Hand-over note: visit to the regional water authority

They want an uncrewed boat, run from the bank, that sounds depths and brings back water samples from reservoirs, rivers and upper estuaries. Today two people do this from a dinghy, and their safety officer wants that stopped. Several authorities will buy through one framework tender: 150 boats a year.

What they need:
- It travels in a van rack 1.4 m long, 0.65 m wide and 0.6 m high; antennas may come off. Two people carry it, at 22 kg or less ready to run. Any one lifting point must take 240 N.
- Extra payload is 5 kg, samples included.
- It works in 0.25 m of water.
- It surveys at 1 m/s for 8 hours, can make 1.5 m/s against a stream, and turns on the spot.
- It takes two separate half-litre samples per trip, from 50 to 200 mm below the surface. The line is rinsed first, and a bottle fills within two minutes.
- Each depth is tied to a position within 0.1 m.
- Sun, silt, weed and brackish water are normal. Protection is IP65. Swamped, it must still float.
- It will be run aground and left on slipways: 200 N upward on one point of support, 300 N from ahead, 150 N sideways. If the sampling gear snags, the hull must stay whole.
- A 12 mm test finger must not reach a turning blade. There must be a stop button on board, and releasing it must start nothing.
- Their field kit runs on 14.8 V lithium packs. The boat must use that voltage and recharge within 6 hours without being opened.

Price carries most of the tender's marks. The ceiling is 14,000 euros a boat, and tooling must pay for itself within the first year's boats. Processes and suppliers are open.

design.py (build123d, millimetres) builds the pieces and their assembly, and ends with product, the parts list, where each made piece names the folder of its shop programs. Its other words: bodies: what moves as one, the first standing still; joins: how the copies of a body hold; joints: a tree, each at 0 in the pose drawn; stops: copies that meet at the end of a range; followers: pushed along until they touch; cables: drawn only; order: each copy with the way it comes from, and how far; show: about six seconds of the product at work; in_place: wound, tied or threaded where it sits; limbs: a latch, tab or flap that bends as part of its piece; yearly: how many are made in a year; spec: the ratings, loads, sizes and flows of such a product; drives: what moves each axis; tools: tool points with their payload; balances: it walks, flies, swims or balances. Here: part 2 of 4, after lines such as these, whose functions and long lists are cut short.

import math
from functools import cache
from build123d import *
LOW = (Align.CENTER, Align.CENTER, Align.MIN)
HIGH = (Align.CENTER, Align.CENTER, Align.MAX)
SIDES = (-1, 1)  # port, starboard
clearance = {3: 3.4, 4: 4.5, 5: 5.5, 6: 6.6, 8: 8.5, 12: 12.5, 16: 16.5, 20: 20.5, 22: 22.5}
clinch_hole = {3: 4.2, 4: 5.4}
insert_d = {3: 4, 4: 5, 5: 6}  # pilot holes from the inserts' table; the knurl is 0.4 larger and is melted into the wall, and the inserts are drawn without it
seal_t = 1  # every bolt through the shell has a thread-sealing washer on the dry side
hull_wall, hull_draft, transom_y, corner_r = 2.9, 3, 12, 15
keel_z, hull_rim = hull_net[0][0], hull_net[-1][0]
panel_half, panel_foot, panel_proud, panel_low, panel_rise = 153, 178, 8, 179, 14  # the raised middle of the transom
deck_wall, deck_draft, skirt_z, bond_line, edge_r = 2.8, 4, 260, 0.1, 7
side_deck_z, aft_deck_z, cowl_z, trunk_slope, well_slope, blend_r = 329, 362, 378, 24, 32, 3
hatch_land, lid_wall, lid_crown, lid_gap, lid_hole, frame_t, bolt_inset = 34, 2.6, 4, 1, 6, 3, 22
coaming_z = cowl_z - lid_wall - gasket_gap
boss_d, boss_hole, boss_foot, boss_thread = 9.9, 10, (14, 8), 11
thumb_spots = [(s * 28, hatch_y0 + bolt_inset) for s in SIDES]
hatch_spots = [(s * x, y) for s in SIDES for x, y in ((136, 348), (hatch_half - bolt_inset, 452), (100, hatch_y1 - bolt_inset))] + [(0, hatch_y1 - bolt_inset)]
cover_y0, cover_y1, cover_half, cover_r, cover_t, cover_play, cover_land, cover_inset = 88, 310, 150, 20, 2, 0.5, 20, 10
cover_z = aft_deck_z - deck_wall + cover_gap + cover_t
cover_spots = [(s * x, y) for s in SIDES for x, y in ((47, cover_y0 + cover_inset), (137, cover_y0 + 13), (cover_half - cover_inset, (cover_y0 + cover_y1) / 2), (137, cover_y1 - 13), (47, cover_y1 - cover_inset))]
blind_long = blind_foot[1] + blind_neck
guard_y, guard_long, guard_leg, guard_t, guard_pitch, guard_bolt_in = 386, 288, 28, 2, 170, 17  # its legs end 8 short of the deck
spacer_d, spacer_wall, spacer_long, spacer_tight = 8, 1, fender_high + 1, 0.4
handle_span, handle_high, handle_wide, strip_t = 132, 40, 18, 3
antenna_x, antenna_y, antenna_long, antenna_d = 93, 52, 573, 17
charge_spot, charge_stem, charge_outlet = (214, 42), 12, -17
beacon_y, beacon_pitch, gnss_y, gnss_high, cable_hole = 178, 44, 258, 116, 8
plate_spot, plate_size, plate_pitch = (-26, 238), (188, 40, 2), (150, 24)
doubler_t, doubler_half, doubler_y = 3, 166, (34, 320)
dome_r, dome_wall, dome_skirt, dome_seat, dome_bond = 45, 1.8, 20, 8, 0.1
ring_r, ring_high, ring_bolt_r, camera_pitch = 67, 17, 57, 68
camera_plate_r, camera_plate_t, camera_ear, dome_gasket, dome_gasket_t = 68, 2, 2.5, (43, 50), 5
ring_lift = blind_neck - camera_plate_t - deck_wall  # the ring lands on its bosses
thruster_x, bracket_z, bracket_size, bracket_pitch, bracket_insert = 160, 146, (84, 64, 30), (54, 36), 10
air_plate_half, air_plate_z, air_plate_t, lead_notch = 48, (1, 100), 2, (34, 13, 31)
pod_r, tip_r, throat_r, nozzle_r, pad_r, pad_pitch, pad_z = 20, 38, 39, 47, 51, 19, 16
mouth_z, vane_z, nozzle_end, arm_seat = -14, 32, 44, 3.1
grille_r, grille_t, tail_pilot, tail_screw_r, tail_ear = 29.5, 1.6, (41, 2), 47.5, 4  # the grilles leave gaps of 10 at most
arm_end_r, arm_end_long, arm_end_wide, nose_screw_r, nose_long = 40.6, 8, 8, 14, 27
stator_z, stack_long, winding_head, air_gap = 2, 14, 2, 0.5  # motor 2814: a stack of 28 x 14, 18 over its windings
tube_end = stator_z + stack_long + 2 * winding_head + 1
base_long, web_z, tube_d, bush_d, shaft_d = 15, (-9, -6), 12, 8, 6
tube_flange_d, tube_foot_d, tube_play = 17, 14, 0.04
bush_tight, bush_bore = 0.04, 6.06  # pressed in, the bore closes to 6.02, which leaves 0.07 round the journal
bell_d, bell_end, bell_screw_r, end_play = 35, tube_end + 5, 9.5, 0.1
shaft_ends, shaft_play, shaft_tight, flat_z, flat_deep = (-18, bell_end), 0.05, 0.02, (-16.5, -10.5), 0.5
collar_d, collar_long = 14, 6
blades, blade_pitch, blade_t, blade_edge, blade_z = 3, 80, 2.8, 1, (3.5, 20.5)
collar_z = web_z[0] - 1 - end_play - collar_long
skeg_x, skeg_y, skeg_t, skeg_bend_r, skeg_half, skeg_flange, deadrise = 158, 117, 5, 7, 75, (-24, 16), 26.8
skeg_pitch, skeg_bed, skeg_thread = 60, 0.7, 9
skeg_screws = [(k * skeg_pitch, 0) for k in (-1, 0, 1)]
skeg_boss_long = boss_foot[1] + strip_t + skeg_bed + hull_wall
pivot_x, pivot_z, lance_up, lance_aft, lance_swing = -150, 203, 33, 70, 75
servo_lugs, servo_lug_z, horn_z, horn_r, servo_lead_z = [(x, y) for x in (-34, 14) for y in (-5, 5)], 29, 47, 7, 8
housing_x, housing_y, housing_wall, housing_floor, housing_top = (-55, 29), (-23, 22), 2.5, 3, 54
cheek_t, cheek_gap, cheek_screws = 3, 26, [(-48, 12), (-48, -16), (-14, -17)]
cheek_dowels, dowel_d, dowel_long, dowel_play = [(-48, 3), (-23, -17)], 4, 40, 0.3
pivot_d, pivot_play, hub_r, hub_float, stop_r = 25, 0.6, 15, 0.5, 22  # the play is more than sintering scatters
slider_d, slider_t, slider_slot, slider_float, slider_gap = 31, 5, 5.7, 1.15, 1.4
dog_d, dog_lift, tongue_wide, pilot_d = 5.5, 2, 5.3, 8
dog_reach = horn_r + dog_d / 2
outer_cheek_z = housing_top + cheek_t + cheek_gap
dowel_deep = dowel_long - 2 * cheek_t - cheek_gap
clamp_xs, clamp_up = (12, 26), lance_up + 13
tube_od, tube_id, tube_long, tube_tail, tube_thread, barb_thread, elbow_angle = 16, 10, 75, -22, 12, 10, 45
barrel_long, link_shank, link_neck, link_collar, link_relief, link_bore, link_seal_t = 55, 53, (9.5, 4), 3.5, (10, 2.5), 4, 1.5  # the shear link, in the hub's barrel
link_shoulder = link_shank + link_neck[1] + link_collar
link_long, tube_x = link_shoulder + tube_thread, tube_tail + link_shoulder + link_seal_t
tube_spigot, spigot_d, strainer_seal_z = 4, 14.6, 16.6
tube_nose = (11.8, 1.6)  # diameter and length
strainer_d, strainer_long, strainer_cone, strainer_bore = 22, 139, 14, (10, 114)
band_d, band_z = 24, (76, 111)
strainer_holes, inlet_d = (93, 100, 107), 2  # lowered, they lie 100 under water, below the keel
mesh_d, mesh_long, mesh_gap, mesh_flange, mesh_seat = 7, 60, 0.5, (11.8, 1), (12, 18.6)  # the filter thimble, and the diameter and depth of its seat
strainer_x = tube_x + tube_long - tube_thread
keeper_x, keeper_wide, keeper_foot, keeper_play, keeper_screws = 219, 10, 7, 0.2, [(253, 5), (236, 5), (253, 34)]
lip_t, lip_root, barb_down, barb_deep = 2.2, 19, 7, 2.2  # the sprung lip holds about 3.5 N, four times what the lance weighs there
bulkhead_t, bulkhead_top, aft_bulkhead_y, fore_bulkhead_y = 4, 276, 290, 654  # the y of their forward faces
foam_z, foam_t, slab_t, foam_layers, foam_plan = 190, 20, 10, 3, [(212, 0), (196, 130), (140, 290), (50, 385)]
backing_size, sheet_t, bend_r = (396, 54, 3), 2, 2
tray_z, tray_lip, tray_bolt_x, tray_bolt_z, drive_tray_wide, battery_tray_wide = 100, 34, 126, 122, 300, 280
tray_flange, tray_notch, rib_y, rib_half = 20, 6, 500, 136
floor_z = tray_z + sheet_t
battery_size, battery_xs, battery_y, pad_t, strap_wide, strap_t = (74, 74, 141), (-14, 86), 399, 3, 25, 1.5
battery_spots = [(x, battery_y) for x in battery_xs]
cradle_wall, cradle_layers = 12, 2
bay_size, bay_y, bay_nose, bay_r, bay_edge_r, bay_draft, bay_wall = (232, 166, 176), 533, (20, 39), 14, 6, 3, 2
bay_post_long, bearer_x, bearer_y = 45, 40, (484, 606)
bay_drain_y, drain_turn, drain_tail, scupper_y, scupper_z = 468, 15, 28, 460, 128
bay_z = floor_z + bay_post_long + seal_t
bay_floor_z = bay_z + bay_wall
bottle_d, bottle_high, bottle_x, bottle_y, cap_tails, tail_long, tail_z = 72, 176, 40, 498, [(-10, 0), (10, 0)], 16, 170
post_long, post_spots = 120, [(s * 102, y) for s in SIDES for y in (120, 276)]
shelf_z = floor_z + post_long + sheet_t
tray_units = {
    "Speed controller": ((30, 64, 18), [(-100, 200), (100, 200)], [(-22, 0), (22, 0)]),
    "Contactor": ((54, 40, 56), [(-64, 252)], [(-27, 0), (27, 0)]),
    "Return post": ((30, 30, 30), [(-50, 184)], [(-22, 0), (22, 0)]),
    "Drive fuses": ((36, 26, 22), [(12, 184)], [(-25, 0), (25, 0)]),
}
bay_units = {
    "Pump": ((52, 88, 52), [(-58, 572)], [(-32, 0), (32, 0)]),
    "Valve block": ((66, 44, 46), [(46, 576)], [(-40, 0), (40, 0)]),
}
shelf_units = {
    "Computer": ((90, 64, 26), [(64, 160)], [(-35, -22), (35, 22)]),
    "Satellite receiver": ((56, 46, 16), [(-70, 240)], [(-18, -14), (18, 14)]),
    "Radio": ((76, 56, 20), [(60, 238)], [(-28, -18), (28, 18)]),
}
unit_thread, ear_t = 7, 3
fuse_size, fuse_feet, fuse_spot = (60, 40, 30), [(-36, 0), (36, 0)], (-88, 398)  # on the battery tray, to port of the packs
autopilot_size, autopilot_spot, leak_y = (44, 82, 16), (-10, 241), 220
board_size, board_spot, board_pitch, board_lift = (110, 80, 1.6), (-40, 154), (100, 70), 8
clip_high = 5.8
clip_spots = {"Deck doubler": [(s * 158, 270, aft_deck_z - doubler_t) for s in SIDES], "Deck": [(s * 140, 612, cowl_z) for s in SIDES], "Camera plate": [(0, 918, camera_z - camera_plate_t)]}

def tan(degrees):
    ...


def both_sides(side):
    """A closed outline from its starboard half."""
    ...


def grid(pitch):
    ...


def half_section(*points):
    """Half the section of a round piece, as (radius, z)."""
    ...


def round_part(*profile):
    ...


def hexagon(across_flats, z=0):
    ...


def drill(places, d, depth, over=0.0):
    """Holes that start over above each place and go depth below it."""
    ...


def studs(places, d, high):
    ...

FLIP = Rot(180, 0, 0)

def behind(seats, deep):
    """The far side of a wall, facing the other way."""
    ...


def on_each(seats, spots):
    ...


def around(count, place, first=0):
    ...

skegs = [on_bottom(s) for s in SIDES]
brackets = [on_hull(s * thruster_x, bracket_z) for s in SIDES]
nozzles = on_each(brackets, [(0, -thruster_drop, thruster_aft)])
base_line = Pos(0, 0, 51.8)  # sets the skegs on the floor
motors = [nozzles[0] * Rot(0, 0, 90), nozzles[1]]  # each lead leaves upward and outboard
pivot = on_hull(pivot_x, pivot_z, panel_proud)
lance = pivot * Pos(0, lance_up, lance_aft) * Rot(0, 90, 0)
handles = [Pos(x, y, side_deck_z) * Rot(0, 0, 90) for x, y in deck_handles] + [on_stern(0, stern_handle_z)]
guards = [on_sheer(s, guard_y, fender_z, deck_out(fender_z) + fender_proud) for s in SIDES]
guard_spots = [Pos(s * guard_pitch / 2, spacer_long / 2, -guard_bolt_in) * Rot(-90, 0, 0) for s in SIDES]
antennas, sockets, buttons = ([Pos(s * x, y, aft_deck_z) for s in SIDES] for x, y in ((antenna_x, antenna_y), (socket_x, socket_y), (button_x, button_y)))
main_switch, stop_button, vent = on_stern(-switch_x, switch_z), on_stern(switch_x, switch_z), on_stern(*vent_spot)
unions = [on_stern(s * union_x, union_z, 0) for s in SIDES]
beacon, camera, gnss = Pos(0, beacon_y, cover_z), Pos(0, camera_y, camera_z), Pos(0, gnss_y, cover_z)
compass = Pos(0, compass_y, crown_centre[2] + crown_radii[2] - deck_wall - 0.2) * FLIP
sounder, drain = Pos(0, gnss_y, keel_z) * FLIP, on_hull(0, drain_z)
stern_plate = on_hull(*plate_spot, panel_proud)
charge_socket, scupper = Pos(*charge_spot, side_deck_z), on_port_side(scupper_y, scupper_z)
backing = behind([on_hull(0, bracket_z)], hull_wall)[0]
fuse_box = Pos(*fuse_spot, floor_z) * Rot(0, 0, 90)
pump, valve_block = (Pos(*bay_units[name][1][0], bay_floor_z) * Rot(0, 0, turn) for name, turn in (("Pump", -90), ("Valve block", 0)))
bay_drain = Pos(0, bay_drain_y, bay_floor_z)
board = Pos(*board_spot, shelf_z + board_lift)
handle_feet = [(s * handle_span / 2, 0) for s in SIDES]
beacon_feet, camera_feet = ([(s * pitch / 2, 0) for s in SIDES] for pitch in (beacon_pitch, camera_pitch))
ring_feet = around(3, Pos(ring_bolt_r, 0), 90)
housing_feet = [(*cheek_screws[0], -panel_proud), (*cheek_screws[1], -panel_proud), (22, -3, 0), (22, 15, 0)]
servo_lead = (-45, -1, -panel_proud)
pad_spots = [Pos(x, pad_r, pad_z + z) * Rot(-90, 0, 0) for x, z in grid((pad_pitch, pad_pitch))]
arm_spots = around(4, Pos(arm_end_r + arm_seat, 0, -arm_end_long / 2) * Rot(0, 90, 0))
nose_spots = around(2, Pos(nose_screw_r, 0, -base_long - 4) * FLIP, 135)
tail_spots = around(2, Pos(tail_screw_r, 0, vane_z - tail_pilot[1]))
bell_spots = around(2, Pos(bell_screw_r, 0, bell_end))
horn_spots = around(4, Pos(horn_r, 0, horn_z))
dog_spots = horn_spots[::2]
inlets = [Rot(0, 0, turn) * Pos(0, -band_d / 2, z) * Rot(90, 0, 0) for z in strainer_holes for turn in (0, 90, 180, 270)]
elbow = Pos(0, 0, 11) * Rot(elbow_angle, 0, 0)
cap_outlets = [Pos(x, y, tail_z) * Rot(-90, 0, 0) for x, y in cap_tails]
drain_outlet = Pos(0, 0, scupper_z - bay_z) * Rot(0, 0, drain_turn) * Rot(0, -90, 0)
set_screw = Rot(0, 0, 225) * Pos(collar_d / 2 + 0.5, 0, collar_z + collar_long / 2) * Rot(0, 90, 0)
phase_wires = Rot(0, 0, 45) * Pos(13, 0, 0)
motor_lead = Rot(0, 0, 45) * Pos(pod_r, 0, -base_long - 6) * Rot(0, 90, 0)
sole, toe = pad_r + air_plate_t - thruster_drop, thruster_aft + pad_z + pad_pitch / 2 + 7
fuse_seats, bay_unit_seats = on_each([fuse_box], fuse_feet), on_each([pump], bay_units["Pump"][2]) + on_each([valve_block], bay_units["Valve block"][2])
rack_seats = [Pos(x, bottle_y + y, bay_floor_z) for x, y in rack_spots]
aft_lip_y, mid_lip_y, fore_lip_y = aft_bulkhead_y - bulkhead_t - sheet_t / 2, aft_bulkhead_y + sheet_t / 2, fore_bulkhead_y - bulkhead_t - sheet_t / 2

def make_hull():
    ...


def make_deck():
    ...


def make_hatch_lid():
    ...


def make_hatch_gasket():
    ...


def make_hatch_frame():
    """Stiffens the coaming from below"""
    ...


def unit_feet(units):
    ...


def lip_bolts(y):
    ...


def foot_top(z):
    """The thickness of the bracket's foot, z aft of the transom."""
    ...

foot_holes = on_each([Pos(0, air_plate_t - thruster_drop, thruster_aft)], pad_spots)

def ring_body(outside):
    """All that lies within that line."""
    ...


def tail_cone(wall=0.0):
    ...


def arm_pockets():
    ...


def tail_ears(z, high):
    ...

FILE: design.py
def make_nozzle():
    """A foil-section ring with its mounting pad, and a pilot and two ears for the tail guard"""
    with BuildPart() as nozzle:
        add(ring_body(True))
        split(bisect_by=Plane.XY.offset(vane_z), keep=Keep.BOTTOM)
        add(ring(2 * tail_pilot[0], 2 * nozzle_r, vane_z - tail_pilot[1], vane_z), mode=Mode.SUBTRACT)
        add(tail_ears(vane_z - tail_pilot[1], -9))
        # the pad: four bosses for inserts, tied by ribs
        with BuildSketch(Plane.XZ.offset(-pad_r)):
            with Locations((0, pad_z)), GridLocations(pad_pitch, pad_pitch, 2, 2):
                Circle(4)
        extrude(amount=pad_r - throat_r, taper=-1)
        for size, spots in (((pad_pitch - 6, 1.8), [(0, pad_z + s * pad_pitch / 2) for s in SIDES]), ((1.8, pad_pitch - 6), [(s * pad_pitch / 2, pad_z) for s in SIDES])):
            with BuildSketch(Plane.XZ.offset(-pad_r)):
                with Locations(*spots):
                    Rectangle(*size)
            extrude(amount=pad_r - throat_r, taper=-1)
        add(ring_body(False), mode=Mode.SUBTRACT)
        add(arm_pockets(), mode=Mode.SUBTRACT)
        drill(arm_spots, 3.2, arm_seat + 1)
        drill(arm_spots, 6.2, 0, over=6)
        drill(pad_spots, insert_d[3], 7.5)
        drill(tail_spots, insert_d[3], 7.5)
    return nozzle.part


def make_tail_guard():
    """The nozzle's end, with tail cone, vanes and grille: two screws free it, and the propeller then pulls off aft with the thruster on the boat"""
    with BuildPart() as guard:
        add(ring_body(True))
        split(bisect_by=Plane.XY.offset(vane_z - tail_pilot[1]))
        add(tail_ears(vane_z - tail_pilot[1], tail_ear))
        add(ring_body(False), mode=Mode.SUBTRACT)
        drill([(0, 0, vane_z + 0.2)], 2 * tail_pilot[0] + 0.3, tail_pilot[1] + 1)
        add(tail_cone())
        for k in range(4):
            with BuildSketch(Plane.YZ.rotated((0, 0, 45 + 90 * k)).offset(pod_r - 2)):
                Polygon(*both_sides([(1.6, vane_z + 0.5), (0.8, vane_z + 9)]), align=None)
            extrude(amount=throat_r - pod_r + 3.5)
        add(ring(2 * grille_r - grille_t, 2 * grille_r + grille_t, vane_z + 2, vane_z + 8))
        add(tail_cone(2.8), mode=Mode.SUBTRACT)
        drill(tail_spots, clearance[3], tail_ear, over=tail_ear)
    return guard.part


def make_stator_base():
    """Ring, web and hub on four swept arms, with a grille that keeps fingers and sticks out of the intake"""
    bore = tube_foot_d / 2 + 0.15
    with BuildPart() as base:
        revolve(half_section((bore, web_z[0]), (pod_r - 2.5, web_z[0]), (pod_r - 2.5, -base_long), (pod_r, -base_long), (pod_r, 0), (pod_r - 2.5, 0), (pod_r - 2.5, web_z[1]), (bore + 2.3, web_z[1]),
                             (bore + 2.3, 0), (bore + 0.4, 0), (bore, -0.4)), Axis.Z)
        for k in range(4):
            across = Plane.YZ.rotated((0, 0, 90 * k))
            for r, z, chord in ((pod_r - 1.5, -base_long / 2, 14), (arm_end_r - 7, -arm_end_long / 2, arm_end_long - 0.6)):
                with BuildSketch(across.offset(r)):
                    with Locations((0, z)):
                        Ellipse(2.6, chord / 2)
            loft()
            with BuildSketch(across.offset(arm_end_r)):
                with Locations((0, -arm_end_long / 2)):
                    RectangleRounded(arm_end_wide, arm_end_long, 0.6)
            extrude(amount=-8)
        add(ring(2 * grille_r - grille_t, 2 * grille_r + grille_t, -11, -4))
        studs(on_each(nose_spots, [Pos(0, 0, -4) * FLIP]), 7.6, base_long - 2)
        drill(on_each(nose_spots, [(0, 0, -4)]), 2.2, 11)
        drill(on_each(arm_spots, [(0, 0, -arm_seat)]), 2.2, 7.5)
        drill([set_screw * Pos(0, 0, 14)], 3, 6)  # the key reaches the collar's set screw
        drill([phase_wires * Pos(0, 0, web_z[1])], 6, 3)
    return base.part


def make_bearing_tube():
    """One turned piece holds both bushes and the stator true to each other"""
    seat, foot, flange, bore = (tube_d - tube_play) / 2, tube_foot_d / 2, tube_flange_d / 2, bush_d / 2
    with BuildPart() as tube:
        revolve(half_section((bore, web_z[0]), (foot - 0.4, web_z[0]), (foot, web_z[0] + 0.4), (foot, 0), (flange, 0), (flange, stator_z), (seat, stator_z), (seat, tube_end - 0.4), (seat - 0.4, tube_end), (bore, tube_end)), Axis.Z)
    return tube.part


def make_nose_cone():
    """Covers the collar and the potted wire joints"""
    with BuildPart() as nose:
        for wall, mode in ((0, Mode.ADD), (2.5, Mode.SUBTRACT)):
            with BuildSketch(Plane.XZ):
                with Locations((0, -base_long)):
                    Ellipse(pod_r - wall, nose_long - wall)
                    Rectangle(pod_r, nose_long, align=(Align.MIN, Align.MAX), mode=Mode.INTERSECT)
            revolve(axis=Axis.Z, mode=mode)
        studs(on_each(nose_spots, [(0, 0, -4)]), 8.6, 10)
        drill(nose_spots, 3.2, 4)
        drill(nose_spots, 6.2, 0, over=nose_long)
        drill([motor_lead], 7.5, 6)
    return nose.part


def sector(inner, outer, start, end):
    with BuildSketch() as sketch:
        with BuildLine():
            arcs = [CenterArc((0, 0), r, start, end - start) for r in (inner, outer)]
            Line(arcs[0] @ 0, arcs[1] @ 0)
            Line(arcs[0] @ 1, arcs[1] @ 1)
        make_face()
    return sketch.face()


def propeller(hand):
    """Three helical blades on a hub that slips over the motor's bell; hand 1 is right-handed"""
    root, top, twist = 1, bell_end + 3, hand * 360 / blade_pitch
    thick, blunt = blade_t * abs(twist), blade_edge * abs(twist)  # as angles
    first, last = sorted(twist * z for z in blade_z)
    with BuildSketch(Plane.XY.offset(blade_z[0])) as plan:
        add(sector(pod_r - 0.5, tip_r, first + blunt, last + thick - blunt))
        fillet(plan.vertices().filter_by(lambda v: math.hypot(v.X, v.Y) > pod_r), 9)
    with BuildPart() as blade:
        add(Solid.extrude_linear_with_rotation(sector(pod_r - 1, tip_r + 1, 0, thick), (0, 0, 0), (0, 0, top), twist * top))
        extrude(plan.sketch, amount=blade_z[1] - blade_z[0], dir=(0, 0, 1), mode=Mode.INTERSECT)
    with BuildPart() as screw:
        revolve(half_section((bell_d / 2 + 0.65, root), (pod_r, root), (pod_r, top), (3.5, top), (3.5, bell_end), (bell_d / 2 + 0.15, bell_end), (bell_d / 2 + 0.15, root + 0.5)), Axis.Z)
        with PolarLocations(0, blades):
            add(blade.part)
        drill(bell_spots, clearance[3], 0, over=3)
    return screw.part


def make_port_propeller():
    return propeller(-1)


def make_starboard_propeller():
    return propeller(1)


def make_rotor_shaft():
    """Runs in the bushes; its aft end is pressed into the bell"""
    (fore, aft), run, seat = shaft_ends, (shaft_d - shaft_play) / 2, (shaft_d + shaft_tight) / 2
    step = tube_end + 1 + end_play
    with BuildPart() as shaft:
        revolve(half_section((0, fore), (run - 0.4, fore), (run, fore + 0.4), (run, step), (seat, step), (seat, aft - 0.4), (seat - 0.4, aft), (0, aft)), Axis.Z)
        with Locations((shaft_d / 2 - flat_deep, 0, flat_z[0])):
            Box(2, shaft_d, flat_z[1] - flat_z[0], align=(Align.MIN, Align.CENTER, Align.MIN), mode=Mode.SUBTRACT)
    return shaft.part


def make_shaft_collar():
    """Takes the reverse thrust on the forward bush"""
    r, bore = collar_d / 2, shaft_d / 2
    with BuildPart() as collar:
        revolve(half_section((bore, 0), (r - 0.4, 0), (r, 0.4), (r, collar_long - 0.4), (r - 0.4, collar_long), (bore, collar_long)), Axis.Z)
        drill([Pos(r, 0, collar_long / 2) * Rot(0, 90, 0)], 3, r)
    return collar.part


def make_motor_stator():
    top = stator_z + stack_long + 2 * winding_head
    with BuildPart() as stator:
        revolve(half_section((tube_d / 2, stator_z), (11.5, stator_z), (11.5, top), (tube_d / 2, top)), Axis.Z)
        with Locations((0, 0, stator_z + winding_head)), PolarLocations(12, 12):
            Box(4, 4.6, stack_long, align=LOW)
        studs([phase_wires * Pos(0, 0, -24)], 5, 26.8)  # the three phase wires, potted as one tail
    return stator.part


def make_motor_rotor():
    cap = tube_end + 1 + end_play
    with BuildPart() as rotor:
        revolve(half_section((16.3, 1.5), (bell_d / 2, 1.5), (bell_d / 2, bell_end), (shaft_d / 2, bell_end), (shaft_d / 2, cap), (16.3, cap)), Axis.Z)
        with Locations((0, 0, stator_z + winding_head - 0.5)), PolarLocations(15.1 + air_gap, 14):
            Box(1.8, 5, stack_long + 1, align=LOW)
        drill(bell_spots, 3, bell_end - cap)
    return rotor.part


def make_bush():
    """Drawn free; three grooves flush silt through it."""
    r, bore = (bush_d + bush_tight) / 2, bush_bore / 2
    with BuildPart() as bush:
        revolve(half_section((bore, 1), (6, 1), (6, 0), (r, 0), (r, -5.6), (r - 0.3, -6), (bore, -6)), Axis.Z)
        drill(around(3, Pos(bore - 0.1, 0, 1)), 1, 7)
        with Locations((0, 0, 1)), PolarLocations(4.5, 3):
            Box(4, 1, 0.3, align=HIGH, mode=Mode.SUBTRACT)
    return bush.part


# ---------------------------------------------------------------- Sampling lance: z runs aft along the pivot


def housing_plan(z, out=0.0):
    with BuildSketch(Plane.XY.offset(z)) as plan:
        with Locations((sum(housing_x) / 2, sum(housing_y) / 2)):
            RectangleRounded(housing_x[1] - housing_x[0] + 2 * out, housing_y[1] - housing_y[0] + 2 * out, 6 + out)
    return plan.sketch


def dowel_holes(z):
    """A hole for one dowel and a short slot for the other, in a sintered piece."""
    first, second = (Vector(*spot) for spot in cheek_dowels)
    with BuildSketch(Plane.XY.offset(z)) as holes:
        with Locations(first):
            Circle((dowel_d + dowel_play) / 2)
        SlotCenterPoint(second, second + (second - first).normalized() * dowel_play, dowel_d + dowel_play)
    return holes.sketch


def make_servo_housing():
    """It bridges the formed slope of the transom's raised middle, on its port end and two pads."""
    knee, foot, relief = -panel_half - pivot_x, -panel_foot - pivot_x - 3, 0.8
    with BuildPart() as housing:
        extrude(housing_plan(-panel_proud), amount=panel_proud + housing_top)
        with BuildSketch(Plane.XZ):
            Polygon((foot, -panel_proud), (knee, relief), (housing_x[1], relief), (housing_x[1], -panel_proud), align=None)
        extrude(amount=30, both=True, mode=Mode.SUBTRACT)
        extrude(housing_plan(housing_floor, -housing_wall), amount=housing_top, mode=Mode.SUBTRACT)
        with Locations(*[(x, y, housing_floor) for x, y in cheek_screws]):
            Box(10, 10, housing_top - housing_floor, align=LOW)
        with Locations((housing_x[0] + 4, cheek_screws[0][1], housing_floor)):
            Box(4, 3, housing_top - housing_floor, align=LOW)
        with Locations(*[(x, y, housing_top) for x, y in cheek_dowels]):
            Box(10, 10, dowel_deep + 3, align=HIGH)
        drill([(0, 0, housing_top)], slider_d + 2 * slider_float + 0.5, housing_top - horn_z + 2)  # room for the slider
        studs(housing_feet[2:], 12, 13)
        with Locations((-10, 0, housing_floor)):
            Box(55, 19, servo_lug_z - housing_floor, align=LOW)
            Box(40.6, 20.6, servo_lug_z, align=LOW, mode=Mode.SUBTRACT)  # standard servo, 40 x 20
        with Locations((-35, 0, housing_floor)):
            Box(12, 5, servo_lug_z, align=LOW, mode=Mode.SUBTRACT)  # the servo's grommet and lead slide down this slot
        drill([(x, y, servo_lug_z) for x, y in servo_lugs], 2.2, 11)
        drill([Pos(*spot) * FLIP for spot in housing_feet], insert_d[4], 11)
        drill([(x, y, housing_top) for x, y in cheek_screws], insert_d[4], 11)
        extrude(dowel_holes(housing_top), amount=-dowel_deep, mode=Mode.SUBTRACT)
        drill([servo_lead], 13.5, 0, over=panel_proud + housing_floor + 1)  # room for the gland's nut
        drill([Pos(x, housing_y[0], housing_floor + 2) * Rot(90, 0, 0) for x in (-30, 10)], 4, housing_wall + 1)  # drains
    return housing.part


def make_pivot_cheek():
    """One on each side of the hub: they alone bear its trunnions, 29 apart. Two dowels keep their bores in line, and place them on the housing."""
    with BuildPart() as cheek:
        extrude(housing_plan(0), amount=cheek_t)
        drill([(0, 0)], pivot_d, 0, over=cheek_t)
        drill(cheek_dowels, dowel_d, 0, over=cheek_t)
        drill(cheek_screws, clearance[4], 0, over=cheek_t)
    return cheek.part


def make_pivot_spacer():
    """Between the cheeks, clear of the hub's sweep; its end face is the lance's lower stop"""
    low, (x, y) = housing_y[0], cheek_screws[0]
    with BuildPart() as spacer:
        with BuildSketch():
            add(housing_plan(0))
            Polygon((0, 0), (-low / tan(lance_swing), low), (housing_x[0], low), (housing_x[0], y + 4.5), (x + 5, y + 4.5), (x + 5, y - 4), align=None, mode=Mode.INTERSECT)
            Circle(hub_r + 1, mode=Mode.SUBTRACT)
            with Locations((-31, -5)):
                RectangleRounded(22, 13, 5, mode=Mode.SUBTRACT)
            add(dowel_holes(0), mode=Mode.SUBTRACT)
            with Locations(*cheek_screws):
                Circle(clearance[4] / 2, mode=Mode.SUBTRACT)
        extrude(amount=cheek_gap)
    return spacer.part


def make_servo_case():
    with BuildPart() as case:
        with BuildSketch(Plane.XY.offset(3.2)):
            with Locations((-10, 0)):
                RectangleRounded(40, 20, 1.5)
        extrude(amount=36.8)
        with BuildSketch(Plane.XY.offset(servo_lug_z)):
            with Locations((-10, 0)):
                RectangleRounded(55, 19, 2)
            with Locations(*servo_lugs):
                Circle(1.7, mode=Mode.SUBTRACT)
        extrude(amount=2.5)
        studs([(0, 0, 40)], 14, 2)
        studs([Pos(-29, 0, servo_lead_z) * Rot(0, -90, 0)], 4.5, 4)  # the lead's grommet
        drill([(0, 0, 42)], 6.05, 8)
    return case.part


def make_servo_output():
    with BuildPart() as output:
        revolve(half_section((0, 34.05), (3, 34.05), (3, 42.1), (5, 42.1), (5, horn_z - 4), (10, horn_z - 4), (10, horn_z), (pilot_d / 2, horn_z), (pilot_d / 2, horn_z + 1.5), (0, horn_z + 1.5)), Axis.Z)
        drill(horn_spots, 3, 4)
    return output.part


def make_coupling_slider():
    """It slides one way on the two dogs of the servo's disc and the other way on the hub's tongue, so the servo's shaft gives torque only"""
    with BuildPart() as slider:
        with BuildSketch():
            Circle(slider_d / 2)
            with PolarLocations(0, 2, angular_range=180):
                RectangleRounded(2 * (dog_reach + slider_float), slider_slot, 0.5, mode=Mode.SUBTRACT)
            Circle(pilot_d / 2 + slider_float, mode=Mode.SUBTRACT)
        extrude(amount=slider_t)
    return slider.part


def make_lance_hub():
    """A crank on two trunnions, with a tongue for the coupling and a slit barrel that clamps the shear link; its lower flank meets the stop."""
    barrel, trunnion_start, trunnion_end = Plane.YZ.offset(tube_tail + 1), horn_z + slider_t + slider_gap, outer_cheek_z + cheek_t
    with BuildPart() as hub:
        with BuildSketch(Plane.XY.offset(housing_top + cheek_t + hub_float)):
            Circle(hub_r)
            Polygon((-hub_r, 0), (stop_r, 0), (34, lance_up - 6), (-hub_r, lance_up - 6), align=None)
        extrude(amount=cheek_gap - 2 * hub_float)
        studs([(0, 0, trunnion_start)], pivot_d - pivot_play, trunnion_end - trunnion_start)
        chamfer(hub.edges().group_by(Axis.Z)[0] + hub.edges().group_by(Axis.Z)[-1], 0.4)
        with Locations((0, 0, trunnion_start)):
            Box(tongue_wide, 2 * dog_reach, slider_t, align=HIGH)
        chamfer(hub.edges().group_by(Axis.Z)[0], 0.4)
        with BuildSketch(barrel):
            with Locations((lance_up, lance_aft)):
                Circle(12)
        extrude(amount=barrel_long)
        with BuildSketch(Plane.XY.offset(lance_aft)):
            with Locations((sum(clamp_xs) / 2, clamp_up - 3)):
                RectangleRounded(26, 15, 4)
        extrude(amount=8, both=True)
        with BuildSketch(barrel):
            with Locations((lance_up, lance_aft)):
                Circle(tube_od / 2 + 0.05)
                Rectangle(20, 1.6, align=(Align.MIN, Align.CENTER))
        extrude(amount=barrel_long, mode=Mode.SUBTRACT)
        drill([(0, 0, horn_z)], pilot_d + 2 * slider_float, 0, over=trunnion_end - horn_z - 4)  # hollow, and clear of the disc's pilot
        drill([(x, clamp_up, lance_aft) for x in clamp_xs], clearance[3], 8, over=8)
        drill([Pos(x, clamp_up, lance_aft - 8) * FLIP for x in clamp_xs], insert_d[3], 5)
    return hub.part


def make_shear_link():
    """The lance's weak link: its neck breaks at 5 to 9 N m, 25 to 45 N at the tip, which is five times the drag at 2 m/s and long before the transom is hurt.
    M12 x 1.5 inside for the hose barb at one end, and outside for the tube at the other"""
    r, bore, (neck_d, neck_long), (relief_d, relief_long) = tube_od / 2, link_bore / 2, link_neck, link_relief
    with BuildPart() as link:
        revolve(half_section((6, 0), (r - 0.4, 0), (r, 0.4), (r, link_shank), (neck_d / 2, link_shank), (neck_d / 2, link_shank + neck_long), (r, link_shank + neck_long), (r, link_shoulder),
                             (relief_d / 2, link_shoulder), (relief_d / 2, link_shoulder + relief_long), (6, link_shoulder + relief_long), (6, link_long - 1), (5, link_long), (bore, link_long),
                             (bore, barb_thread + 6 + (5.25 - bore) * tan(20)), (5.25, barb_thread + 6), (5.25, barb_thread + 2), (6, barb_thread + 2)), Axis.Z)
    return link.part


def make_lance_tube():
    """M16 x 1 for the strainer and a spigot that presses its O-ring at the far end, M12 x 1.5 inside for the shear link at the near one.
    The nose backs the O-ring from inside and lands on the filter thimble's collar, so the strainer tightens on metal."""
    r, bore, spigot, nose = tube_od / 2, tube_id / 2, spigot_d / 2, tube_nose[0] / 2
    shoulder = tube_long + tube_spigot
    tip = shoulder + tube_nose[1]
    with BuildPart() as tube:
        revolve(half_section((6, 0), (r - 0.4, 0), (r, 0.4), (r, tube_long - r + spigot), (spigot, tube_long), (spigot, shoulder - 0.3), (spigot - 0.3, shoulder),
                             (nose, shoulder), (nose, tip - 0.1), (nose - 0.1, tip), (bore, tip), (bore, barb_thread + 6.15), (5.25, barb_thread + 6), (5.25, barb_thread + 2), (6, barb_thread + 2)), Axis.Z)
    return tube.part


def make_strainer():
    """Its inlets keep weed off the filter thimble, which lies in its bore behind the O-ring and comes out when it is unscrewed."""
    r, (bore, deep), (seat_d, seat_z), point = strainer_d / 2, strainer_bore, mesh_seat, tan(20)
    with BuildPart() as strainer:
        revolve(half_section((8, 0), (r - 0.6, 0), (r, 0.6), (r, band_z[0]), (band_d / 2, band_z[0]), (band_d / 2, band_z[1]), (r, band_z[1]),
                             (r, strainer_long - strainer_cone), (3, strainer_long), (0, strainer_long), (0, deep + bore / 2 * point), (bore / 2, deep),
                             (bore / 2, seat_z + (seat_d - bore) / 2 * point), (seat_d / 2, seat_z), (seat_d / 2, tube_thread + 5 + (7.5 - seat_d / 2) * point),
                             (7.5, tube_thread + 5), (7.5, tube_thread + 2), (8, tube_thread + 2)), Axis.Z)
        drill(inlets, inlet_d, band_d / 2 - 3, over=1)
    return strainer.part


def make_lance_keeper():
    """A saddle whose outer lip springs: the servo snaps the lance in past a barb, which holds it there without power."""
    r, low, top = strainer_d / 2, keeper_screws[0][1] - 7, lip_root + 5
    gap, barb = r + keeper_play, r - barb_deep
    with BuildPart() as keeper:
        with BuildSketch(Plane.YZ.offset(keeper_x)) as side_view:
            with Locations((lance_up, lance_aft)):
                Polygon((low - lance_up, -lance_aft), (top - 8, -lance_aft), (top, -gap), (top, gap + lip_t), (-barb_down - 9, gap + lip_t), (-32, gap + lip_t + 4), (-32, gap + 4), (-barb_down - 9.6, gap), (-barb_down - 0.6, barb), (-barb_down, barb),
                        (-barb_down + barb_deep + keeper_play, gap), (lip_root, gap), (lip_root, gap - 2), (gap, gap - 2), (gap, -gap), (-6, -gap), (-16, -gap - 4), (-4, 14 - lance_aft),
                        (low - lance_up, keeper_foot + 1 - lance_aft), align=None)
            fillet(side_view.vertices().filter_by(lambda v: abs(v.X - lance_up - lip_root) < 0.01), 0.9)
            fillet(side_view.vertices().group_by(Axis.X)[-1], 4)
        extrude(amount=keeper_wide)
        with BuildSketch():
            for x, y in keeper_screws[::2]:
                with Locations((keeper_x + 1, y)):
                    RectangleRounded(x - keeper_x + 6, 13, 5, align=(Align.MIN, Align.CENTER))
        extrude(amount=keeper_foot)
        drill(keeper_screws, clearance[4], 0, over=keeper_foot)
    return keeper.part


# ---------------------------------------------------------------- Bought units

UP, DOWN, FORE, AFT, BACK = (0, 0, 1), (0, 0, -1), (0, 1, 0), (0, -1, 0), (-1, 0, 0)
stem, contacts, plug_long, plug_high = 18, 18, 8, 44
# Where each unit's keyed plugs, studs and hose barbs stand
unit_plugs = {
    "Speed controller": {"motor": ((0, -25, 18), UP), "plus": ((-7, 25, 18), UP), "minus": ((7, 25, 18), UP), "signal": ((0, 13, 18), UP)},
    "Contactor": {"in": ((0, 10, 56), UP), "out": ((0, -10, 56), UP), "coil": ((0, -19, 28), AFT)},
    "Fuse box": {"port": ((10, 10, 30), UP), "starboard": ((10, -10, 30), UP), "charge": ((-20, 0, 30), UP),
                 "plus": ((-30, 10, 9), BACK), "minus": ((-30, -10, 9), BACK), "service": ((-30, 10, 22), BACK), "sensor": ((-30, -10, 22), BACK)},
    "Return post": {"stud": ((0, 0, 30), UP)},
    "Drive fuses": {"in": ((0, 6, 22), UP), "port": ((-11, -5, 22), UP), "starboard": ((11, -5, 22), UP)},
    "Pump": {"in": ((-13, 30, 52), UP), "out": ((13, 30, 52), UP), "motor": ((0, -30, 43), UP)},
    "Valve block": {"in": ((-27, 12, 20), UP), "waste": ((27, 12, 20), UP), "coils": ((-12, 9, 46), UP),
                    **{port: ((x, -14, 20), UP) for port, x in (("port", -24), ("port overflow", -8), ("starboard", 8), ("starboard overflow", 24))}},
    "Computer": {"power": ((-36, 0, 26), UP), "autopilot": ((-30, 24, 26), UP), "sounder": ((-10, 24, 26), UP), "camera": ((10, 24, 26), UP), "radio": ((30, 24, 26), UP)},
    "Satellite receiver": {"antenna": ((-14, 12, 16), UP), "autopilot": ((16, 0, 16), UP)},
    "Radio": {"power": ((-28, -18, 20), UP), "autopilot": ((-26, 4, 20), UP), "data": ((16, -18, 20), UP), "port": ((-8, 16, 20), UP), "starboard": ((28, 16, 20), UP)},
    "Autopilot": {"board": ((-10, -32, 16), UP), "computer": ((10, -32, 16), UP), "receiver": ((-12, 0, 16), UP), "radio": ((10, 0, 16), UP),
                  "compass": ((-12, 14, 16), UP), "port": ((-10, 30, 16), UP), "starboard": ((10, 30, 16), UP)},
    "Compass": {"lead": ((0, 16, 6), FORE)},
    "Battery": {"lead": ((0, 24, battery_size[2]), UP)},
}
units = tray_units | bay_units | shelf_units


def block(size, r=3):
    with BuildPart() as case:
        with BuildSketch():
            RectangleRounded(*size[:2], r)
        extrude(amount=size[2])
        chamfer(case.edges().group_by(Axis.Z)[-1], 1)
    return case.part


def ears(feet):
    with BuildSketch() as sketch:
        SlotCenterToCenter(feet[1][0] - feet[0][0], 12)
    return sketch.sketch


def plugs_and_feet(name):
    studs([Plane(at, z_dir=way).location * Pos(0, 0, -2) for at, way in unit_plugs[name].values()], 9, plug_long + 2)
    if name in shelf_units:
        drill(units[name][2], 4, 0, over=unit_thread)
    if name in tray_units | bay_units or name == "Fuse box":
        feet = fuse_feet if name == "Fuse box" else units[name][2]
        extrude(ears(feet), amount=ear_t)
        drill(feet, clearance[4], 0, over=ear_t)


def cased(name, size, r=3):
    with BuildPart() as unit:
        add(block(size, r))
        plugs_and_feet(name)
    return unit.part


def make_speed_controller():
    wide, long, high = units["Speed controller"][0]
    with BuildPart() as unit:
        add(block((wide, long, high)))
        with Locations((0, -6, high)), GridLocations(5, 0, 5, 1):
            Box(2.5, 26, 5, align=HIGH, mode=Mode.SUBTRACT)
        plugs_and_feet("Speed controller")
    return unit.part


def make_contactor():
    wide, long, high = units["Contactor"][0]
    with BuildPart() as unit:
        Cylinder(long / 2, high, align=LOW)
        plugs_and_feet("Contactor")
    return unit.part


def make_pump():
    wide, long, high = units["Pump"][0]
    with BuildPart() as unit:
        add(block((wide - 4, 40, 12)))
        with Locations((0, 30, 0)):
            add(block((wide, 28, high), 6))
        with BuildSketch(Plane.XZ.offset(-17)):
            with Locations((0, high / 2)):
                Circle(18)
        extrude(amount=long / 2 + 17)
        plugs_and_feet("Pump")
    return unit.part

def make_valve_block():
    wide, long, high = units["Valve block"][0]
    with BuildPart() as unit:
        add(block((wide, long, 20)))
        studs([(s * 12, 9, 19) for s in SIDES], 20, high - 19)
        plugs_and_feet("Valve block")
    return unit.part


def make_fuse_box():
    return cased("Fuse box", fuse_size)


def make_drive_fuses():
    return cased("Drive fuses", units["Drive fuses"][0])


def make_compass():
    return cased("Compass", (26, 32, 12), 6)


def make_return_post():
    return cased("Return post", units["Return post"][0], 12)


def make_computer():
    return cased("Computer", units["Computer"][0])


def make_satellite_receiver():
    return cased("Satellite receiver", units["Satellite receiver"][0])


def make_radio():
    return cased("Radio", units["Radio"][0])


def make_autopilot():
    return cased("Autopilot", autopilot_size, 6)


def make_battery():
    return cased("Battery", battery_size, 10)


def make_leak_probe():
    return block((24, 30, 10))


def make_battery_strap():
    """Round the pack and through the tray's slots."""
    high = sheet_t + pad_t + battery_size[2]
    with BuildPart() as strap:
        with BuildSketch(Plane.XZ):
            with Locations((0, high / 2)):
                RectangleRounded(battery_size[0] + 2 * strap_t, high + 2 * strap_t, 2)
                Rectangle(battery_size[0], high, mode=Mode.SUBTRACT)
        extrude(amount=strap_wide / 2, both=True)
    return strap.part


def make_bottle():
    """Its cap is sealed, with one coupling to fill it and one for air and overflow; both halves of each shut as they part."""
    r, cap = bottle_d / 2, bottle_high - 12
    with BuildPart() as bottle:
        revolve(half_section((0, 0), (r - 4, 0), (r, 4), (r, 128), (20, 146), (23, 146), (23, cap), (0, cap), (0, cap - 3), (18, cap - 3), (18, 145), (r - 1.2, 127), (r - 1.2, 4.5), (r - 4.5, 1.2), (0, 1.2)), Axis.Z)
        studs([(x, y, cap) for x, y in cap_tails], 12, bottle_high - cap)
        studs(cap_outlets, 6, tail_long)
        drill([(x, y, tail_z + 2.5) for x, y in cap_tails], 5, tail_z - cap + 6)
        drill(cap_outlets, 4, 0, over=tail_long)
    return bottle.part


def make_handle():
    """A bridge handle with two blind M6 threads."""
    half = handle_span / 2
    with BuildPart() as handle:
        with BuildSketch(Plane.XZ) as side_view:
            Polygon((half + 9, 0), (half + 7, handle_high), (-half - 7, handle_high), (-half - 9, 0), (9 - half, 0), (12 - half, handle_high - 13), (half - 12, handle_high - 13), (half - 9, 0), align=None)
            fillet(side_view.vertices().group_by(Axis.Y)[-1], 20)
            fillet(side_view.vertices().filter_by(lambda v: abs(v.Y - handle_high + 13) < 0.01), 10)
        extrude(amount=handle_wide / 2, both=True)
        fillet(handle.edges().filter_by(lambda e: e.center().Z > 1 and abs(e.center().Y) > 1), 4)
        drill(handle_feet, 6, 0, over=13)
    return handle.part


def make_antenna_socket():
    with BuildPart() as socket:
        revolve(half_section((0, -stem), (7.94, -stem), (7.94, 16), (0, 16)), Axis.Z)
        extrude(hexagon(19), amount=4)
    return socket.part


def make_antenna_ferrule():
    return round_part((7.94, 5), (9.5, 5), (9.5, 24), (8, 26), (8, 58), (9.5, 60), (9.5, 105), (7, 105), (7, 85), (0, 85), (0, 16), (7.94, 16))


def make_antenna_rod():
    r, top = antenna_d / 2, antenna_long
    return round_part((0, 85), (6.95, 85), (6.95, 105), (r, 105), (r, top - 16), (r + 1.5, top - 16), (r + 1.5, top - 2), (r - 0.5, top), (0, top))


def make_deck_socket():
    """Its dust cap lies beside it on a tether."""
    with BuildPart() as socket:
        revolve(half_section((0, -stem), (11, -stem), (11, 0), (14, 0), (14, 4), (9, 4), (9, 15), (0, 15)), Axis.Z)
        with Locations((16, 0, 1)):
            Box(10, 6, 2, align=LOW)
        with Locations((27, 0, 0.3)):
            add(round_part((0, 0), (9, 0), (9, 10), (8, 11), (0, 11)))
    return socket.part


def make_charge_socket():
    """With its screw cap on; its lead leaves sideways, under the nut."""
    with BuildPart() as socket:
        revolve(half_section((0, charge_outlet - 4), (7, charge_outlet - 4), (7, -charge_stem), (8, -charge_stem), (8, 0), (10.5, 0), (10.5, 3), (9, 3), (9, 4), (10, 4), (10, 11), (9, 12), (0, 12)), Axis.Z)
        drill(around(16, Pos(10.3, 0, 12)), 1.5, 8)
    return socket.part


def make_thruster_plug():
    return round_part((9, 5), (11.5, 5), (11.5, 18), (8, 20), (8, 26), (9.5, 27), (9.5, 37), (5, plug_high), (0, plug_high), (0, 15), (9, 15))


def make_deck_button():
    return round_part((0, -stem - contacts), (7, -stem - contacts), (7, -stem), (8, -stem), (8, 0), (9.5, 0), (9.5, 1), (8, 2.2), (6, 2.2), (6, 1.2), (5.5, 1.2), (5.5, 3), (0, 3))


def make_stop_button():
    return round_part((0, -stem - contacts), (9.5, -stem - contacts), (9.5, -stem), (11, -stem), (11, 0), (14, 0), (14, 2), (12, 5), (7.5, 5), (7.5, 2), (6.5, 2), (6.5, 7), (4, 8.5), (0, 9))


def make_main_switch():
    with BuildPart() as switch:
        revolve(half_section((0, -stem - contacts), (9.5, -stem - contacts), (9.5, -stem), (11, -stem), (11, 0), (14, 0), (14, 4), (10, 6), (10, 16), (0, 16)), Axis.Z)
        with BuildSketch(Plane.XY.offset(14)):
            SlotCenterPoint((7, 4), (21, 12), 8)
        extrude(amount=8)
    return switch.part


def make_vent():
    return round_part((0, -12), (6, -12), (6, 0), (8, 0), (8, 3), (6, 3), (6, 6), (4.5, 7.5), (0, 7.5))


def make_drain_plug():
    with BuildPart() as plug:
        revolve(half_section((0, -12), (6, -12), (6, 0), (10, 0), (10, 2), (0, 2)), Axis.Z)
        extrude(hexagon(13, 2), amount=5)
    return plug.part


def barb(z, way):
    """The outside of a tail for 4 mm hose, from z on."""
    return [(2.6, z), (2.6, z + 5 * way), (3, z + 5 * way), (2.4, z + 10 * way), (1.7, z + 10 * way)]


def make_hose_union():
    with BuildPart() as union:
        extrude(hexagon(16), amount=4)
        revolve(half_section(*barb(-12, -1)[::-1], (6, -12), (6, 4), *barb(4, 1)), Axis.Z)
        drill([(0, 0, 4)], 3.4, 4)
    return union.part


def make_strainer_mesh():
    r, (flange_d, flange_t) = mesh_d / 2, mesh_flange
    with BuildPart() as thimble:
        revolve(half_section((r - 0.4, -flange_t), (flange_d / 2, -flange_t), (flange_d / 2, 0), (r, 0), (r, mesh_long), (0, mesh_long), (0, mesh_long - 0.4), (r - 0.4, mesh_long - 0.4)), Axis.Z)
        with Locations((0, 0, 3)), PolarLocations(r, 12):
            Box(2, mesh_gap, mesh_long - 6, align=LOW, mode=Mode.SUBTRACT)
    return thimble.part


def make_bay_drain():
    return round_part((4, -12), (6, -12), (6, 0), (10, 0), (9, 1), (4, 1))


def make_drain_elbow():
    """It is the drain's nut too."""
    low = scupper_z - bay_z
    with BuildPart() as fitting:
        Cylinder(9, 7 - low, align=HIGH)
        studs([drain_outlet], 10, drain_tail)
        drill([(0, 0)], 12, 12)
        drill([(0, 0)], 8, 4 - low)
        drill([drain_outlet], 7, 0, over=drain_tail)
    return fitting.part


def make_scupper():
    return round_part((3.5, -26), (4.5, -26), (5, -20), (4.5, -20), (4.5, -12), (6, -12), (6, 0), (10, 0), (9, 2), (3.5, 2))


def make_lance_barb():
    """An elbow that points its hose upward."""
    with BuildPart() as fitting:
        extrude(hexagon(17), amount=6)
        revolve(half_section((0, -barb_thread), (6, -barb_thread), (6, 6), (5, 6), (5, elbow.position.Z), (0, elbow.position.Z)), Axis.Z)
        with Locations(elbow):
            Sphere(5.5)
            add(round_part((0, 0), (4.5, 0), (4.5, 8), *barb(8, 1)[:-1], (0, 18)))
        drill([(0, 0, elbow.position.Z + 0.7)], 3.4, elbow.position.Z + barb_thread + 1)
        drill([elbow], 3.4, 0.7, over=19)
    return fitting.part


def make_servo_gland():
    with BuildPart() as gland:
        extrude(hexagon(11), amount=3)
        revolve(half_section((1.6, -9), (4, -9), (4, 5), (5.5, 5), (5.5, 12), (3.5, 15), (1.6, 15)), Axis.Z)
        drill([(0, 0, 3)], 3.2, 3)
    return gland.part


def make_cable_clip():
    with BuildPart() as clip:
        add(block((14, 14, 2), 2))
        with BuildSketch(Plane.XZ):
            with Locations((0, clip_high)):
                Circle(4.9)
                Circle(3.6, mode=Mode.SUBTRACT)
                Rectangle(3, 5, align=(Align.CENTER, Align.MIN), mode=Mode.SUBTRACT)
        extrude(amount=3, both=True)
    return clip.part


def make_satellite_antenna():
    return round_part((0, -12), (6, -12), (6, 0), (15, 0), (15, 6), (9, 9), (9, gnss_high - 66), (14.5, gnss_high - 62), (12.5, gnss_high - 5), (10, gnss_high - 1), (0, gnss_high))


def make_sounder():
    return round_part((0, -34), (10, -34), (10, 0), (32, 0), (31, 6), (25, 14), (0, 14))


def make_beacon_base():
    with BuildPart() as base:
        revolve(half_section((0, 0), (32, 0), (37, 22), (37, 28), (0, 28)), Axis.Z)
        drill(beacon_feet, 4, 0, over=12)
    return base.part


def make_beacon_lens():
    with BuildPart() as lens:
        revolve(half_section((0, 28), (37, 28), (33.5, 78), (0, 80)), Axis.Z)
        fillet(lens.edges().filter_by(GeomType.CIRCLE).sort_by(Axis.Z)[-1], 10)
    return lens.part


def make_camera():
    with BuildPart() as ball:
        Cylinder(24, 10, align=LOW)
        with Locations((0, 0, 22)):
            Sphere(29)
        split(bisect_by=Plane.XY)
        studs([Pos(0, 22, 26) * Rot(-90, 0, 0)], 18, 9)
        with BuildSketch():
            SlotCenterToCenter(camera_pitch, 9)
        extrude(amount=camera_ear)
        drill(camera_feet, clearance[3], 0, over=camera_ear)
    return ball.part


def hexagon_post(long):
    with BuildPart() as post:
        extrude(hexagon(8), amount=long)
        drill([(0, 0, 10), (0, 0, long)], 4, 10)
    return post.part


def make_thumb_screw():
    with BuildPart() as screw:
        revolve(half_section((0, -12), (2.5, -12), (2.5, 0), (5, 0), (5, 4), (8, 5), (8, 12), (7, 13), (0, 13)), Axis.Z)
        drill(around(12, Pos(8.4, 0, 13)), 2, 9)
    return screw.part


# ---------------------------------------------------------------- Standard parts


@cache
def button_screw(d, long):
    """ISO 7380"""
    r, high = {3: 5.7, 4: 7.6, 5: 9.5, 6: 10.5}[d] / 2, 0.55 * d
    with BuildPart() as screw:
        revolve(half_section((0, -long), (0.4 * d, -long), (d / 2, 0.1 * d - long), (d / 2, 0), (r, 0), (r, 0.15 * high), (0.82 * r, 0.6 * high), (0.42 * r, high), (0, high)), Axis.Z)
        extrude(hexagon(0.62 * d, high), amount=-0.3 * d, mode=Mode.SUBTRACT)
    return screw.part


def cap_screw(d, long, head_d):
    """ISO 4762"""
    with BuildPart() as screw:
        revolve(half_section((0, -long), (0.38 * d, -long), (d / 2, 0.12 * d - long), (d / 2, 0), (head_d / 2, 0), (head_d / 2, 0.9 * d), (head_d / 2 - 0.1 * d, d), (0, d)), Axis.Z)
        extrude(hexagon(0.83 * d, d), amount=-0.55 * d, mode=Mode.SUBTRACT)
    return screw.part


def dowel(d, long):
    """ISO 2338"""
    return round_part((0, 0), (0.4 * d, 0), (d / 2, 0.1 * d), (d / 2, long - 0.1 * d), (0.4 * d, long), (0, long))


@cache
def tapping_screw(d, long):
    r, high = 0.95 * d, 0.83 * d
    with BuildPart() as screw:
        revolve(half_section((0, -long), (0.1 * d, -long), (d / 2, 0.8 * d - long), (d / 2, 0), (r, 0), (r, 0.57 * high), (0.65 * r, high), (0, high)), Axis.Z)
        with Locations((0, 0, high)), PolarLocations(0, 2, angular_range=180):
            Box(d, 0.2 * d, high / 2, align=HIGH, mode=Mode.SUBTRACT)
    return screw.part


@cache
def nut(d, across_flats, high):
    with BuildPart() as piece:
        extrude(hexagon(across_flats), amount=high)
        drill([(0, 0)], d, 0, over=high)
    return piece.part


def lock_nut(d, across_flats, flats_high, high):
    """ISO 10511"""
    with BuildPart() as piece:
        extrude(hexagon(across_flats), amount=flats_high)
        Cylinder(0.46 * across_flats, high, align=LOW)
        drill([(0, 0)], d, 0, over=high)
    return piece.part


def ring(bore, outside, z0, z1):
    return round_part((bore / 2, z0), (outside / 2, z0), (outside / 2, z1), (bore / 2, z1))


def clinch_nut(d, outside, high=2):
    shank = clinch_hole[d]
    return round_part((d / 2, -0.9), (shank / 2, -0.9), (shank / 2, 0), (outside / 2, 0), (outside / 2, high), (d / 2, high))


def make_set_screw():
    return round_part((0, -5), (1.15, -5), (1.5, -4.64), (1.5, 0), (0.8, 0), (0.8, -1.5), (0, -1.5))


def o_ring(bore, cord):
    with BuildPart() as seal:
        Torus((bore + cord) / 2, cord / 2)
    return seal.part


# ---------------------------------------------------------------- Where every copy stands

def lifted(seats, high):
    return on_each(seats, [(0, 0, high)])


def level(spots, z):
    return [Pos(x, y, z) for x, y in spots]


frame_z = coaming_z - deck_wall - frame_t
bulkhead_seats = [Pos(0, y, 0) * Rot(90, 0, 0) for y in (aft_bulkhead_y, fore_bulkhead_y)]
bracket_bolts = on_each(brackets, grid(bracket_pitch))
keeper_seats, plate_seats, ring_seats = on_each([pivot], keeper_screws), on_each([stern_plate], grid(plate_pitch)), on_each([camera], ring_feet)
unit_seats, bay_post_seats = level(unit_feet(tray_units), floor_z), lifted(rack_seats, floor_z - bay_floor_z)
foam_seats = level([(0, fore_bulkhead_y)], foam_z) + [Pos(0, fore_bulkhead_y, foam_z + slab_t + k * foam_t) for k in range(foam_layers + 1)]
board_seats = on_each([board], grid(board_pitch))
doubled = deck_wall + doubler_t
# The dry side of each hole through the shell
plate_dry, keeper_dry, bay_dry = behind(plate_seats, hull_wall), behind(keeper_seats, hull_wall), behind(rack_seats + bay_unit_seats, bay_wall)
housing_dry, gland_dry = (behind(on_each([pivot], [(x, y, -panel_proud) for x, y, z in spots]), hull_wall + backing_size[2]) for spots in (housing_feet, [servo_lead]))
beacon_dry, bracket_dry = behind(on_each([beacon], beacon_feet), cover_t), behind(bracket_bolts, hull_wall + backing_size[2])
handle_dry = behind(on_each(handles, handle_feet), deck_wall + strip_t)
plate_nuts, keeper_nuts, bay_nuts = lifted(plate_dry, seal_t), lifted(keeper_dry, seal_t), lifted(bay_dry[len(rack_seats):], seal_t)
tray_nuts = lip_bolts(aft_lip_y - sheet_t / 2) + behind(lip_bolts(fore_bulkhead_y + 0.8), 0)
deck_nuts, cover_nut, drain_nut = behind([vent, *unions], deck_wall), behind([gnss], cover_t), behind([drain], hull_wall)
scupper_nut = behind([scupper], hull_wall + 0.35)  # on a bed of sealant, in the curve of the side
cover_bosses, dome_bosses = level(cover_spots, cover_z - cover_t - blind_long), lifted(ring_seats, ring_lift - blind_long)
clips = {host: behind([Pos(*spot) for spot in spots], deck_wall) for host, spots in clip_spots.items()}
deck_clips = [clip for some in clips.values() for clip in some]
bracket_clips = [bracket * Pos(s * 27, -10, bracket_size[2]) for s, bracket in zip(SIDES, brackets)]
guard_bolts = on_each(guards, guard_spots)

places = {
    "Hull": [Location()],
    "Deck": [Location()],
    "Hatch lid": [Location()],
    "Hatch gasket": [Pos(0, 0, coaming_z)],
    "Hatch frame": [Pos(0, 0, frame_z)],
    "Hatch boss": level(thumb_spots + hatch_spots, frame_z - boss_foot[1]),
    "Hatch screw": level(hatch_spots, cowl_z),
    "Thumb screw": level(thumb_spots, cowl_z),
    "Deck doubler": [Pos(0, 0, aft_deck_z - doubled)],
    "Service cover": [Pos(0, 0, cover_z - cover_t)],
    "Cover gasket": [Pos(0, 0, aft_deck_z - deck_wall)],
    "Blind boss": cover_bosses + dome_bosses,
    "Cover screw": level(cover_spots, cover_z),
    "Fender": [Location()],
    "Guard spacer": lifted(guard_bolts, -spacer_long),
    "Fender guard": behind(guards, -guard_t / 2),
    "Guard screw": lifted(guard_bolts, guard_t),
    "Guard nut": behind(guard_bolts, spacer_long + guard_t),
    "Port skeg": skegs[:1],
    "Starboard skeg": skegs[1:],
    "Skeg strip": [seat * Rot(0, 0, turn) for seat, turn in zip(behind(skegs, hull_wall + skeg_bed), (0, 180))],
    "Skeg boss": lifted(on_each(skegs, skeg_screws), -skeg_boss_long),
    "Skeg screw": lifted(on_each(skegs, skeg_screws), skeg_t),
    "Handle": handles,
    "Handle strip": behind(handles, deck_wall),
    "Handle screw": lifted(handle_dry, seal_t),
    "Stern plate": [stern_plate],
    "Plate screw": lifted(plate_seats, plate_size[2]),
    "Keeper screw": lifted(keeper_seats, keeper_foot),
    "Seal washer M4": plate_dry + keeper_dry + housing_dry + beacon_dry + bay_dry,
    "Seal washer M5": bracket_dry,
    "Seal washer M6": handle_dry,
    "Washer": behind(lip_bolts(fore_bulkhead_y), 0),
    "Lock nut": plate_nuts + keeper_nuts + tray_nuts + bay_nuts,
    "Antenna socket": antennas,
    "Antenna nut": behind(antennas, doubled),
    "Antenna ferrule": antennas,
    "Antenna rod": antennas,
    "Deck socket": sockets,
    "Thruster plug": sockets,
    "Deck button": buttons,
    "Charge socket": [charge_socket],
    "Main switch": [main_switch],
    "Stop button": [stop_button],
    "Vent": [vent],
    "Hose union": unions,
    "Drain plug": [drain],
    "Scupper": [scupper],
    "Satellite antenna": [gnss],
    "Sounder": [sounder],
    "Nut M12": deck_nuts + cover_nut + drain_nut + scupper_nut,
    "Nut M16": behind(buttons, doubled) + behind([charge_socket], deck_wall),
    "Nut M20": behind([sounder], hull_wall),
    "Nut M22": behind(sockets, doubled) + behind([main_switch, stop_button], deck_wall),
    "Beacon base": [beacon],
    "Beacon lens": [beacon],
    "Beacon screw": lifted(beacon_dry, seal_t),
    "Camera": [camera],
    "Camera plate": lifted([camera], -deck_wall - camera_plate_t),
    "Camera nut": behind(on_each([camera], camera_feet), deck_wall + camera_plate_t),
    "Camera screw": lifted(on_each([camera], camera_feet), camera_ear),
    "Dome ring": lifted([camera], ring_lift),
    "Dome": lifted([camera], ring_lift + dome_seat + dome_bond),
    "Dome seal": [camera],
    "Dome screw": lifted(ring_seats, ring_lift + 5),
    "Compass": [compass],
    "Thruster bracket": brackets,
    "Bracket insert": behind(bracket_bolts, 0),
    "Bracket bolt": lifted(bracket_dry, seal_t),
    "Air plate": [brackets[0] * Pos(0, sole - air_plate_t, 0) * Rot(0, 0, 180) * Rot(90, 0, 0), brackets[1] * Pos(0, sole, 0) * Rot(90, 0, 0)],
    "Nozzle": nozzles,
    "Tail guard": nozzles,
    "Tail insert": on_each(nozzles, tail_spots),
    "Tail screw": lifted(on_each(nozzles, tail_spots), tail_ear),
    "Nozzle insert": on_each(nozzles, pad_spots),
    "Nozzle screw": on_each(brackets, [hole * Pos(0, 0, foot_top(hole.position.Z - 2)) for hole in foot_holes]),
    "Arm screw": on_each(nozzles, arm_spots),
    "Stator base": motors,
    "Bearing tube": motors,
    "Bush": on_each(motors, [Pos(0, 0, web_z[0]) * FLIP, Pos(0, 0, tube_end)]),
    "Motor stator": motors,
    "Motor rotor": motors,
    "Rotor shaft": on_each(motors, [Rot(0, 0, 225)]),
    "Shaft collar": on_each(motors, [Rot(0, 0, 225) * Pos(0, 0, collar_z)]),
    "Set screw": on_each(motors, [set_screw]),
    "Port propeller": motors[:1],
    "Starboard propeller": motors[1:],
    "Propeller screw": lifted(on_each(motors, bell_spots), 3),
    "Nose cone": motors,
    "Nose screw": on_each(motors, nose_spots),
    "Servo housing": [pivot],
    "Housing insert": behind(on_each([pivot], housing_feet), 0),
    "Housing screw": lifted(housing_dry[:2], seal_t),
    "Housing packer": lifted([pivot], -panel_proud - hull_wall),
    "Packer screw": lifted(housing_dry[2:], seal_t),
    "Servo gland": gland_dry,
    "Nut M8": on_each([pivot], [servo_lead]),
    "Servo case": [pivot],
    "Servo output": [pivot],
    "Servo screw": lifted(on_each([pivot], servo_lugs), servo_lug_z + 2.5),
    "Pivot cheek": on_each([pivot], [(0, 0, housing_top), (0, 0, outer_cheek_z)]),
    "Pivot spacer": lifted([pivot], housing_top + cheek_t),
    "Pivot insert": lifted(on_each([pivot], cheek_screws), housing_top),
    "Pivot screw": lifted(on_each([pivot], cheek_screws), outer_cheek_z + cheek_t),
    "Cheek dowel": lifted(on_each([pivot], cheek_dowels), housing_top - dowel_deep),
    "Lance hub": [pivot],
    "Dog spacer": on_each([pivot], dog_spots),
    "Dog screw": lifted(on_each([pivot], dog_spots), dog_lift),
    "Coupling slider": lifted([pivot], horn_z),
    "Clamp insert": behind(on_each([pivot], [(x, clamp_up, lance_aft) for x in clamp_xs]), 8),
    "Clamp screw": on_each([pivot], [(x, clamp_up, lance_aft + 8) for x in clamp_xs]),
    "Shear link": lifted([lance], tube_tail),
    "Link seal": lifted([lance], tube_tail + link_shoulder),
    "Lance tube": lifted([lance], tube_x),
    "Strainer": lifted([lance], strainer_x),
    "Strainer seal": lifted([lance], strainer_x + strainer_seal_z),
    "Strainer mesh": lifted([lance], strainer_x + mesh_seat[1]),
    "Lance barb": behind([lance], -tube_tail),
    "Lance keeper": [pivot],
    "Backing plate": [backing],
    "Aft bulkhead": bulkhead_seats[:1],
    "Fore bulkhead": bulkhead_seats[1:],
    "Tray rib": [Pos(0, rib_y, 0) * Rot(90, 0, 0)],
    "Buoyancy slab": [foam_seats[0], foam_seats[-1]],
    "Buoyancy frame": foam_seats[1:-1],
    "Leak probe": [Pos(0, leak_y, keel_z + hull_wall)],
    "Drive tray": [Location()],
    "Battery tray": [Location()],
    "Tray bolt": behind(lip_bolts(mid_lip_y + sheet_t / 2), 0) + lip_bolts(fore_lip_y - sheet_t / 2),
    **{name: level(spots, floor_z) for name, (size, spots, holes) in tray_units.items()},
    **{name: level(spots, shelf_z) for name, (size, spots, holes) in shelf_units.items()},
    "Tray nut": behind(unit_seats, sheet_t),
    "Tray screw": lifted(unit_seats, ear_t),
    "Post screw": behind(level(post_spots, floor_z) + bay_post_seats, sheet_t),
    "Shelf post": level(post_spots, floor_z),
    "Shelf": [Pos(0, 0, shelf_z - sheet_t)],
    "Shelf screw": level(post_spots, shelf_z),
    "Unit screw": behind(level(unit_feet(shelf_units), shelf_z), sheet_t),
    "Autopilot pad": level([autopilot_spot], shelf_z),
    "Autopilot": level([autopilot_spot], shelf_z + pad_t),
    "Board standoff": lifted(board_seats, -board_lift - sheet_t),
    "Power board": [board],
    "Board screw": lifted(board_seats, board_size[2]),
    "Battery pad": level(battery_spots, floor_z),
    "Battery cradle": [Pos(x, y, floor_z + k * foam_t) for k in range(cradle_layers) for x, y in battery_spots],
    "Battery": level(battery_spots, floor_z + pad_t),
    "Battery strap": level(battery_spots, tray_z),
    "Fuse box": [fuse_box],
    "Fuse nut": behind(fuse_seats, sheet_t),
    "Fuse screw": lifted(fuse_seats, ear_t),
    "Bay post": bay_post_seats,
    "Bay bearer": [Pos(s * bearer_x - foam_t / 2, bearer_y[0], floor_z) * Rot(0, 0, 90) * Rot(90, 0, 0) for s in SIDES],
    "Wet bay": [Location()],
    "Bay drain": [bay_drain],
    "Drain elbow": lifted([bay_drain], -bay_wall),
    "Pump": [pump],
    "Valve block": [valve_block],
    "Bay screw": lifted(bay_unit_seats, ear_t),
    "Bottle rack": [Pos(0, bottle_y, bay_floor_z) * Rot(0, 0, 90)],
    "Rack screw": lifted(rack_seats, sheet_t),
    "Bottle": level([(s * bottle_x, bottle_y) for s in SIDES], bay_floor_z),
    "Cable clip": deck_clips + bracket_clips,
}


def placed(name, piece):
    return [base_line * place * piece for place in places[name]]


if __name__ == "__main__":
    assembly = Compound(children=[
        *placed("Hull", make_hull()),  # Hull
        *placed("Deck", make_deck()),  # Deck
        *placed("Hatch lid", make_hatch_lid()),  # Hatch lid
        *placed("Hatch gasket", make_hatch_gasket()),  # Hatch gasket
        *placed("Hatch frame", make_hatch_frame()),  # Hatch frame
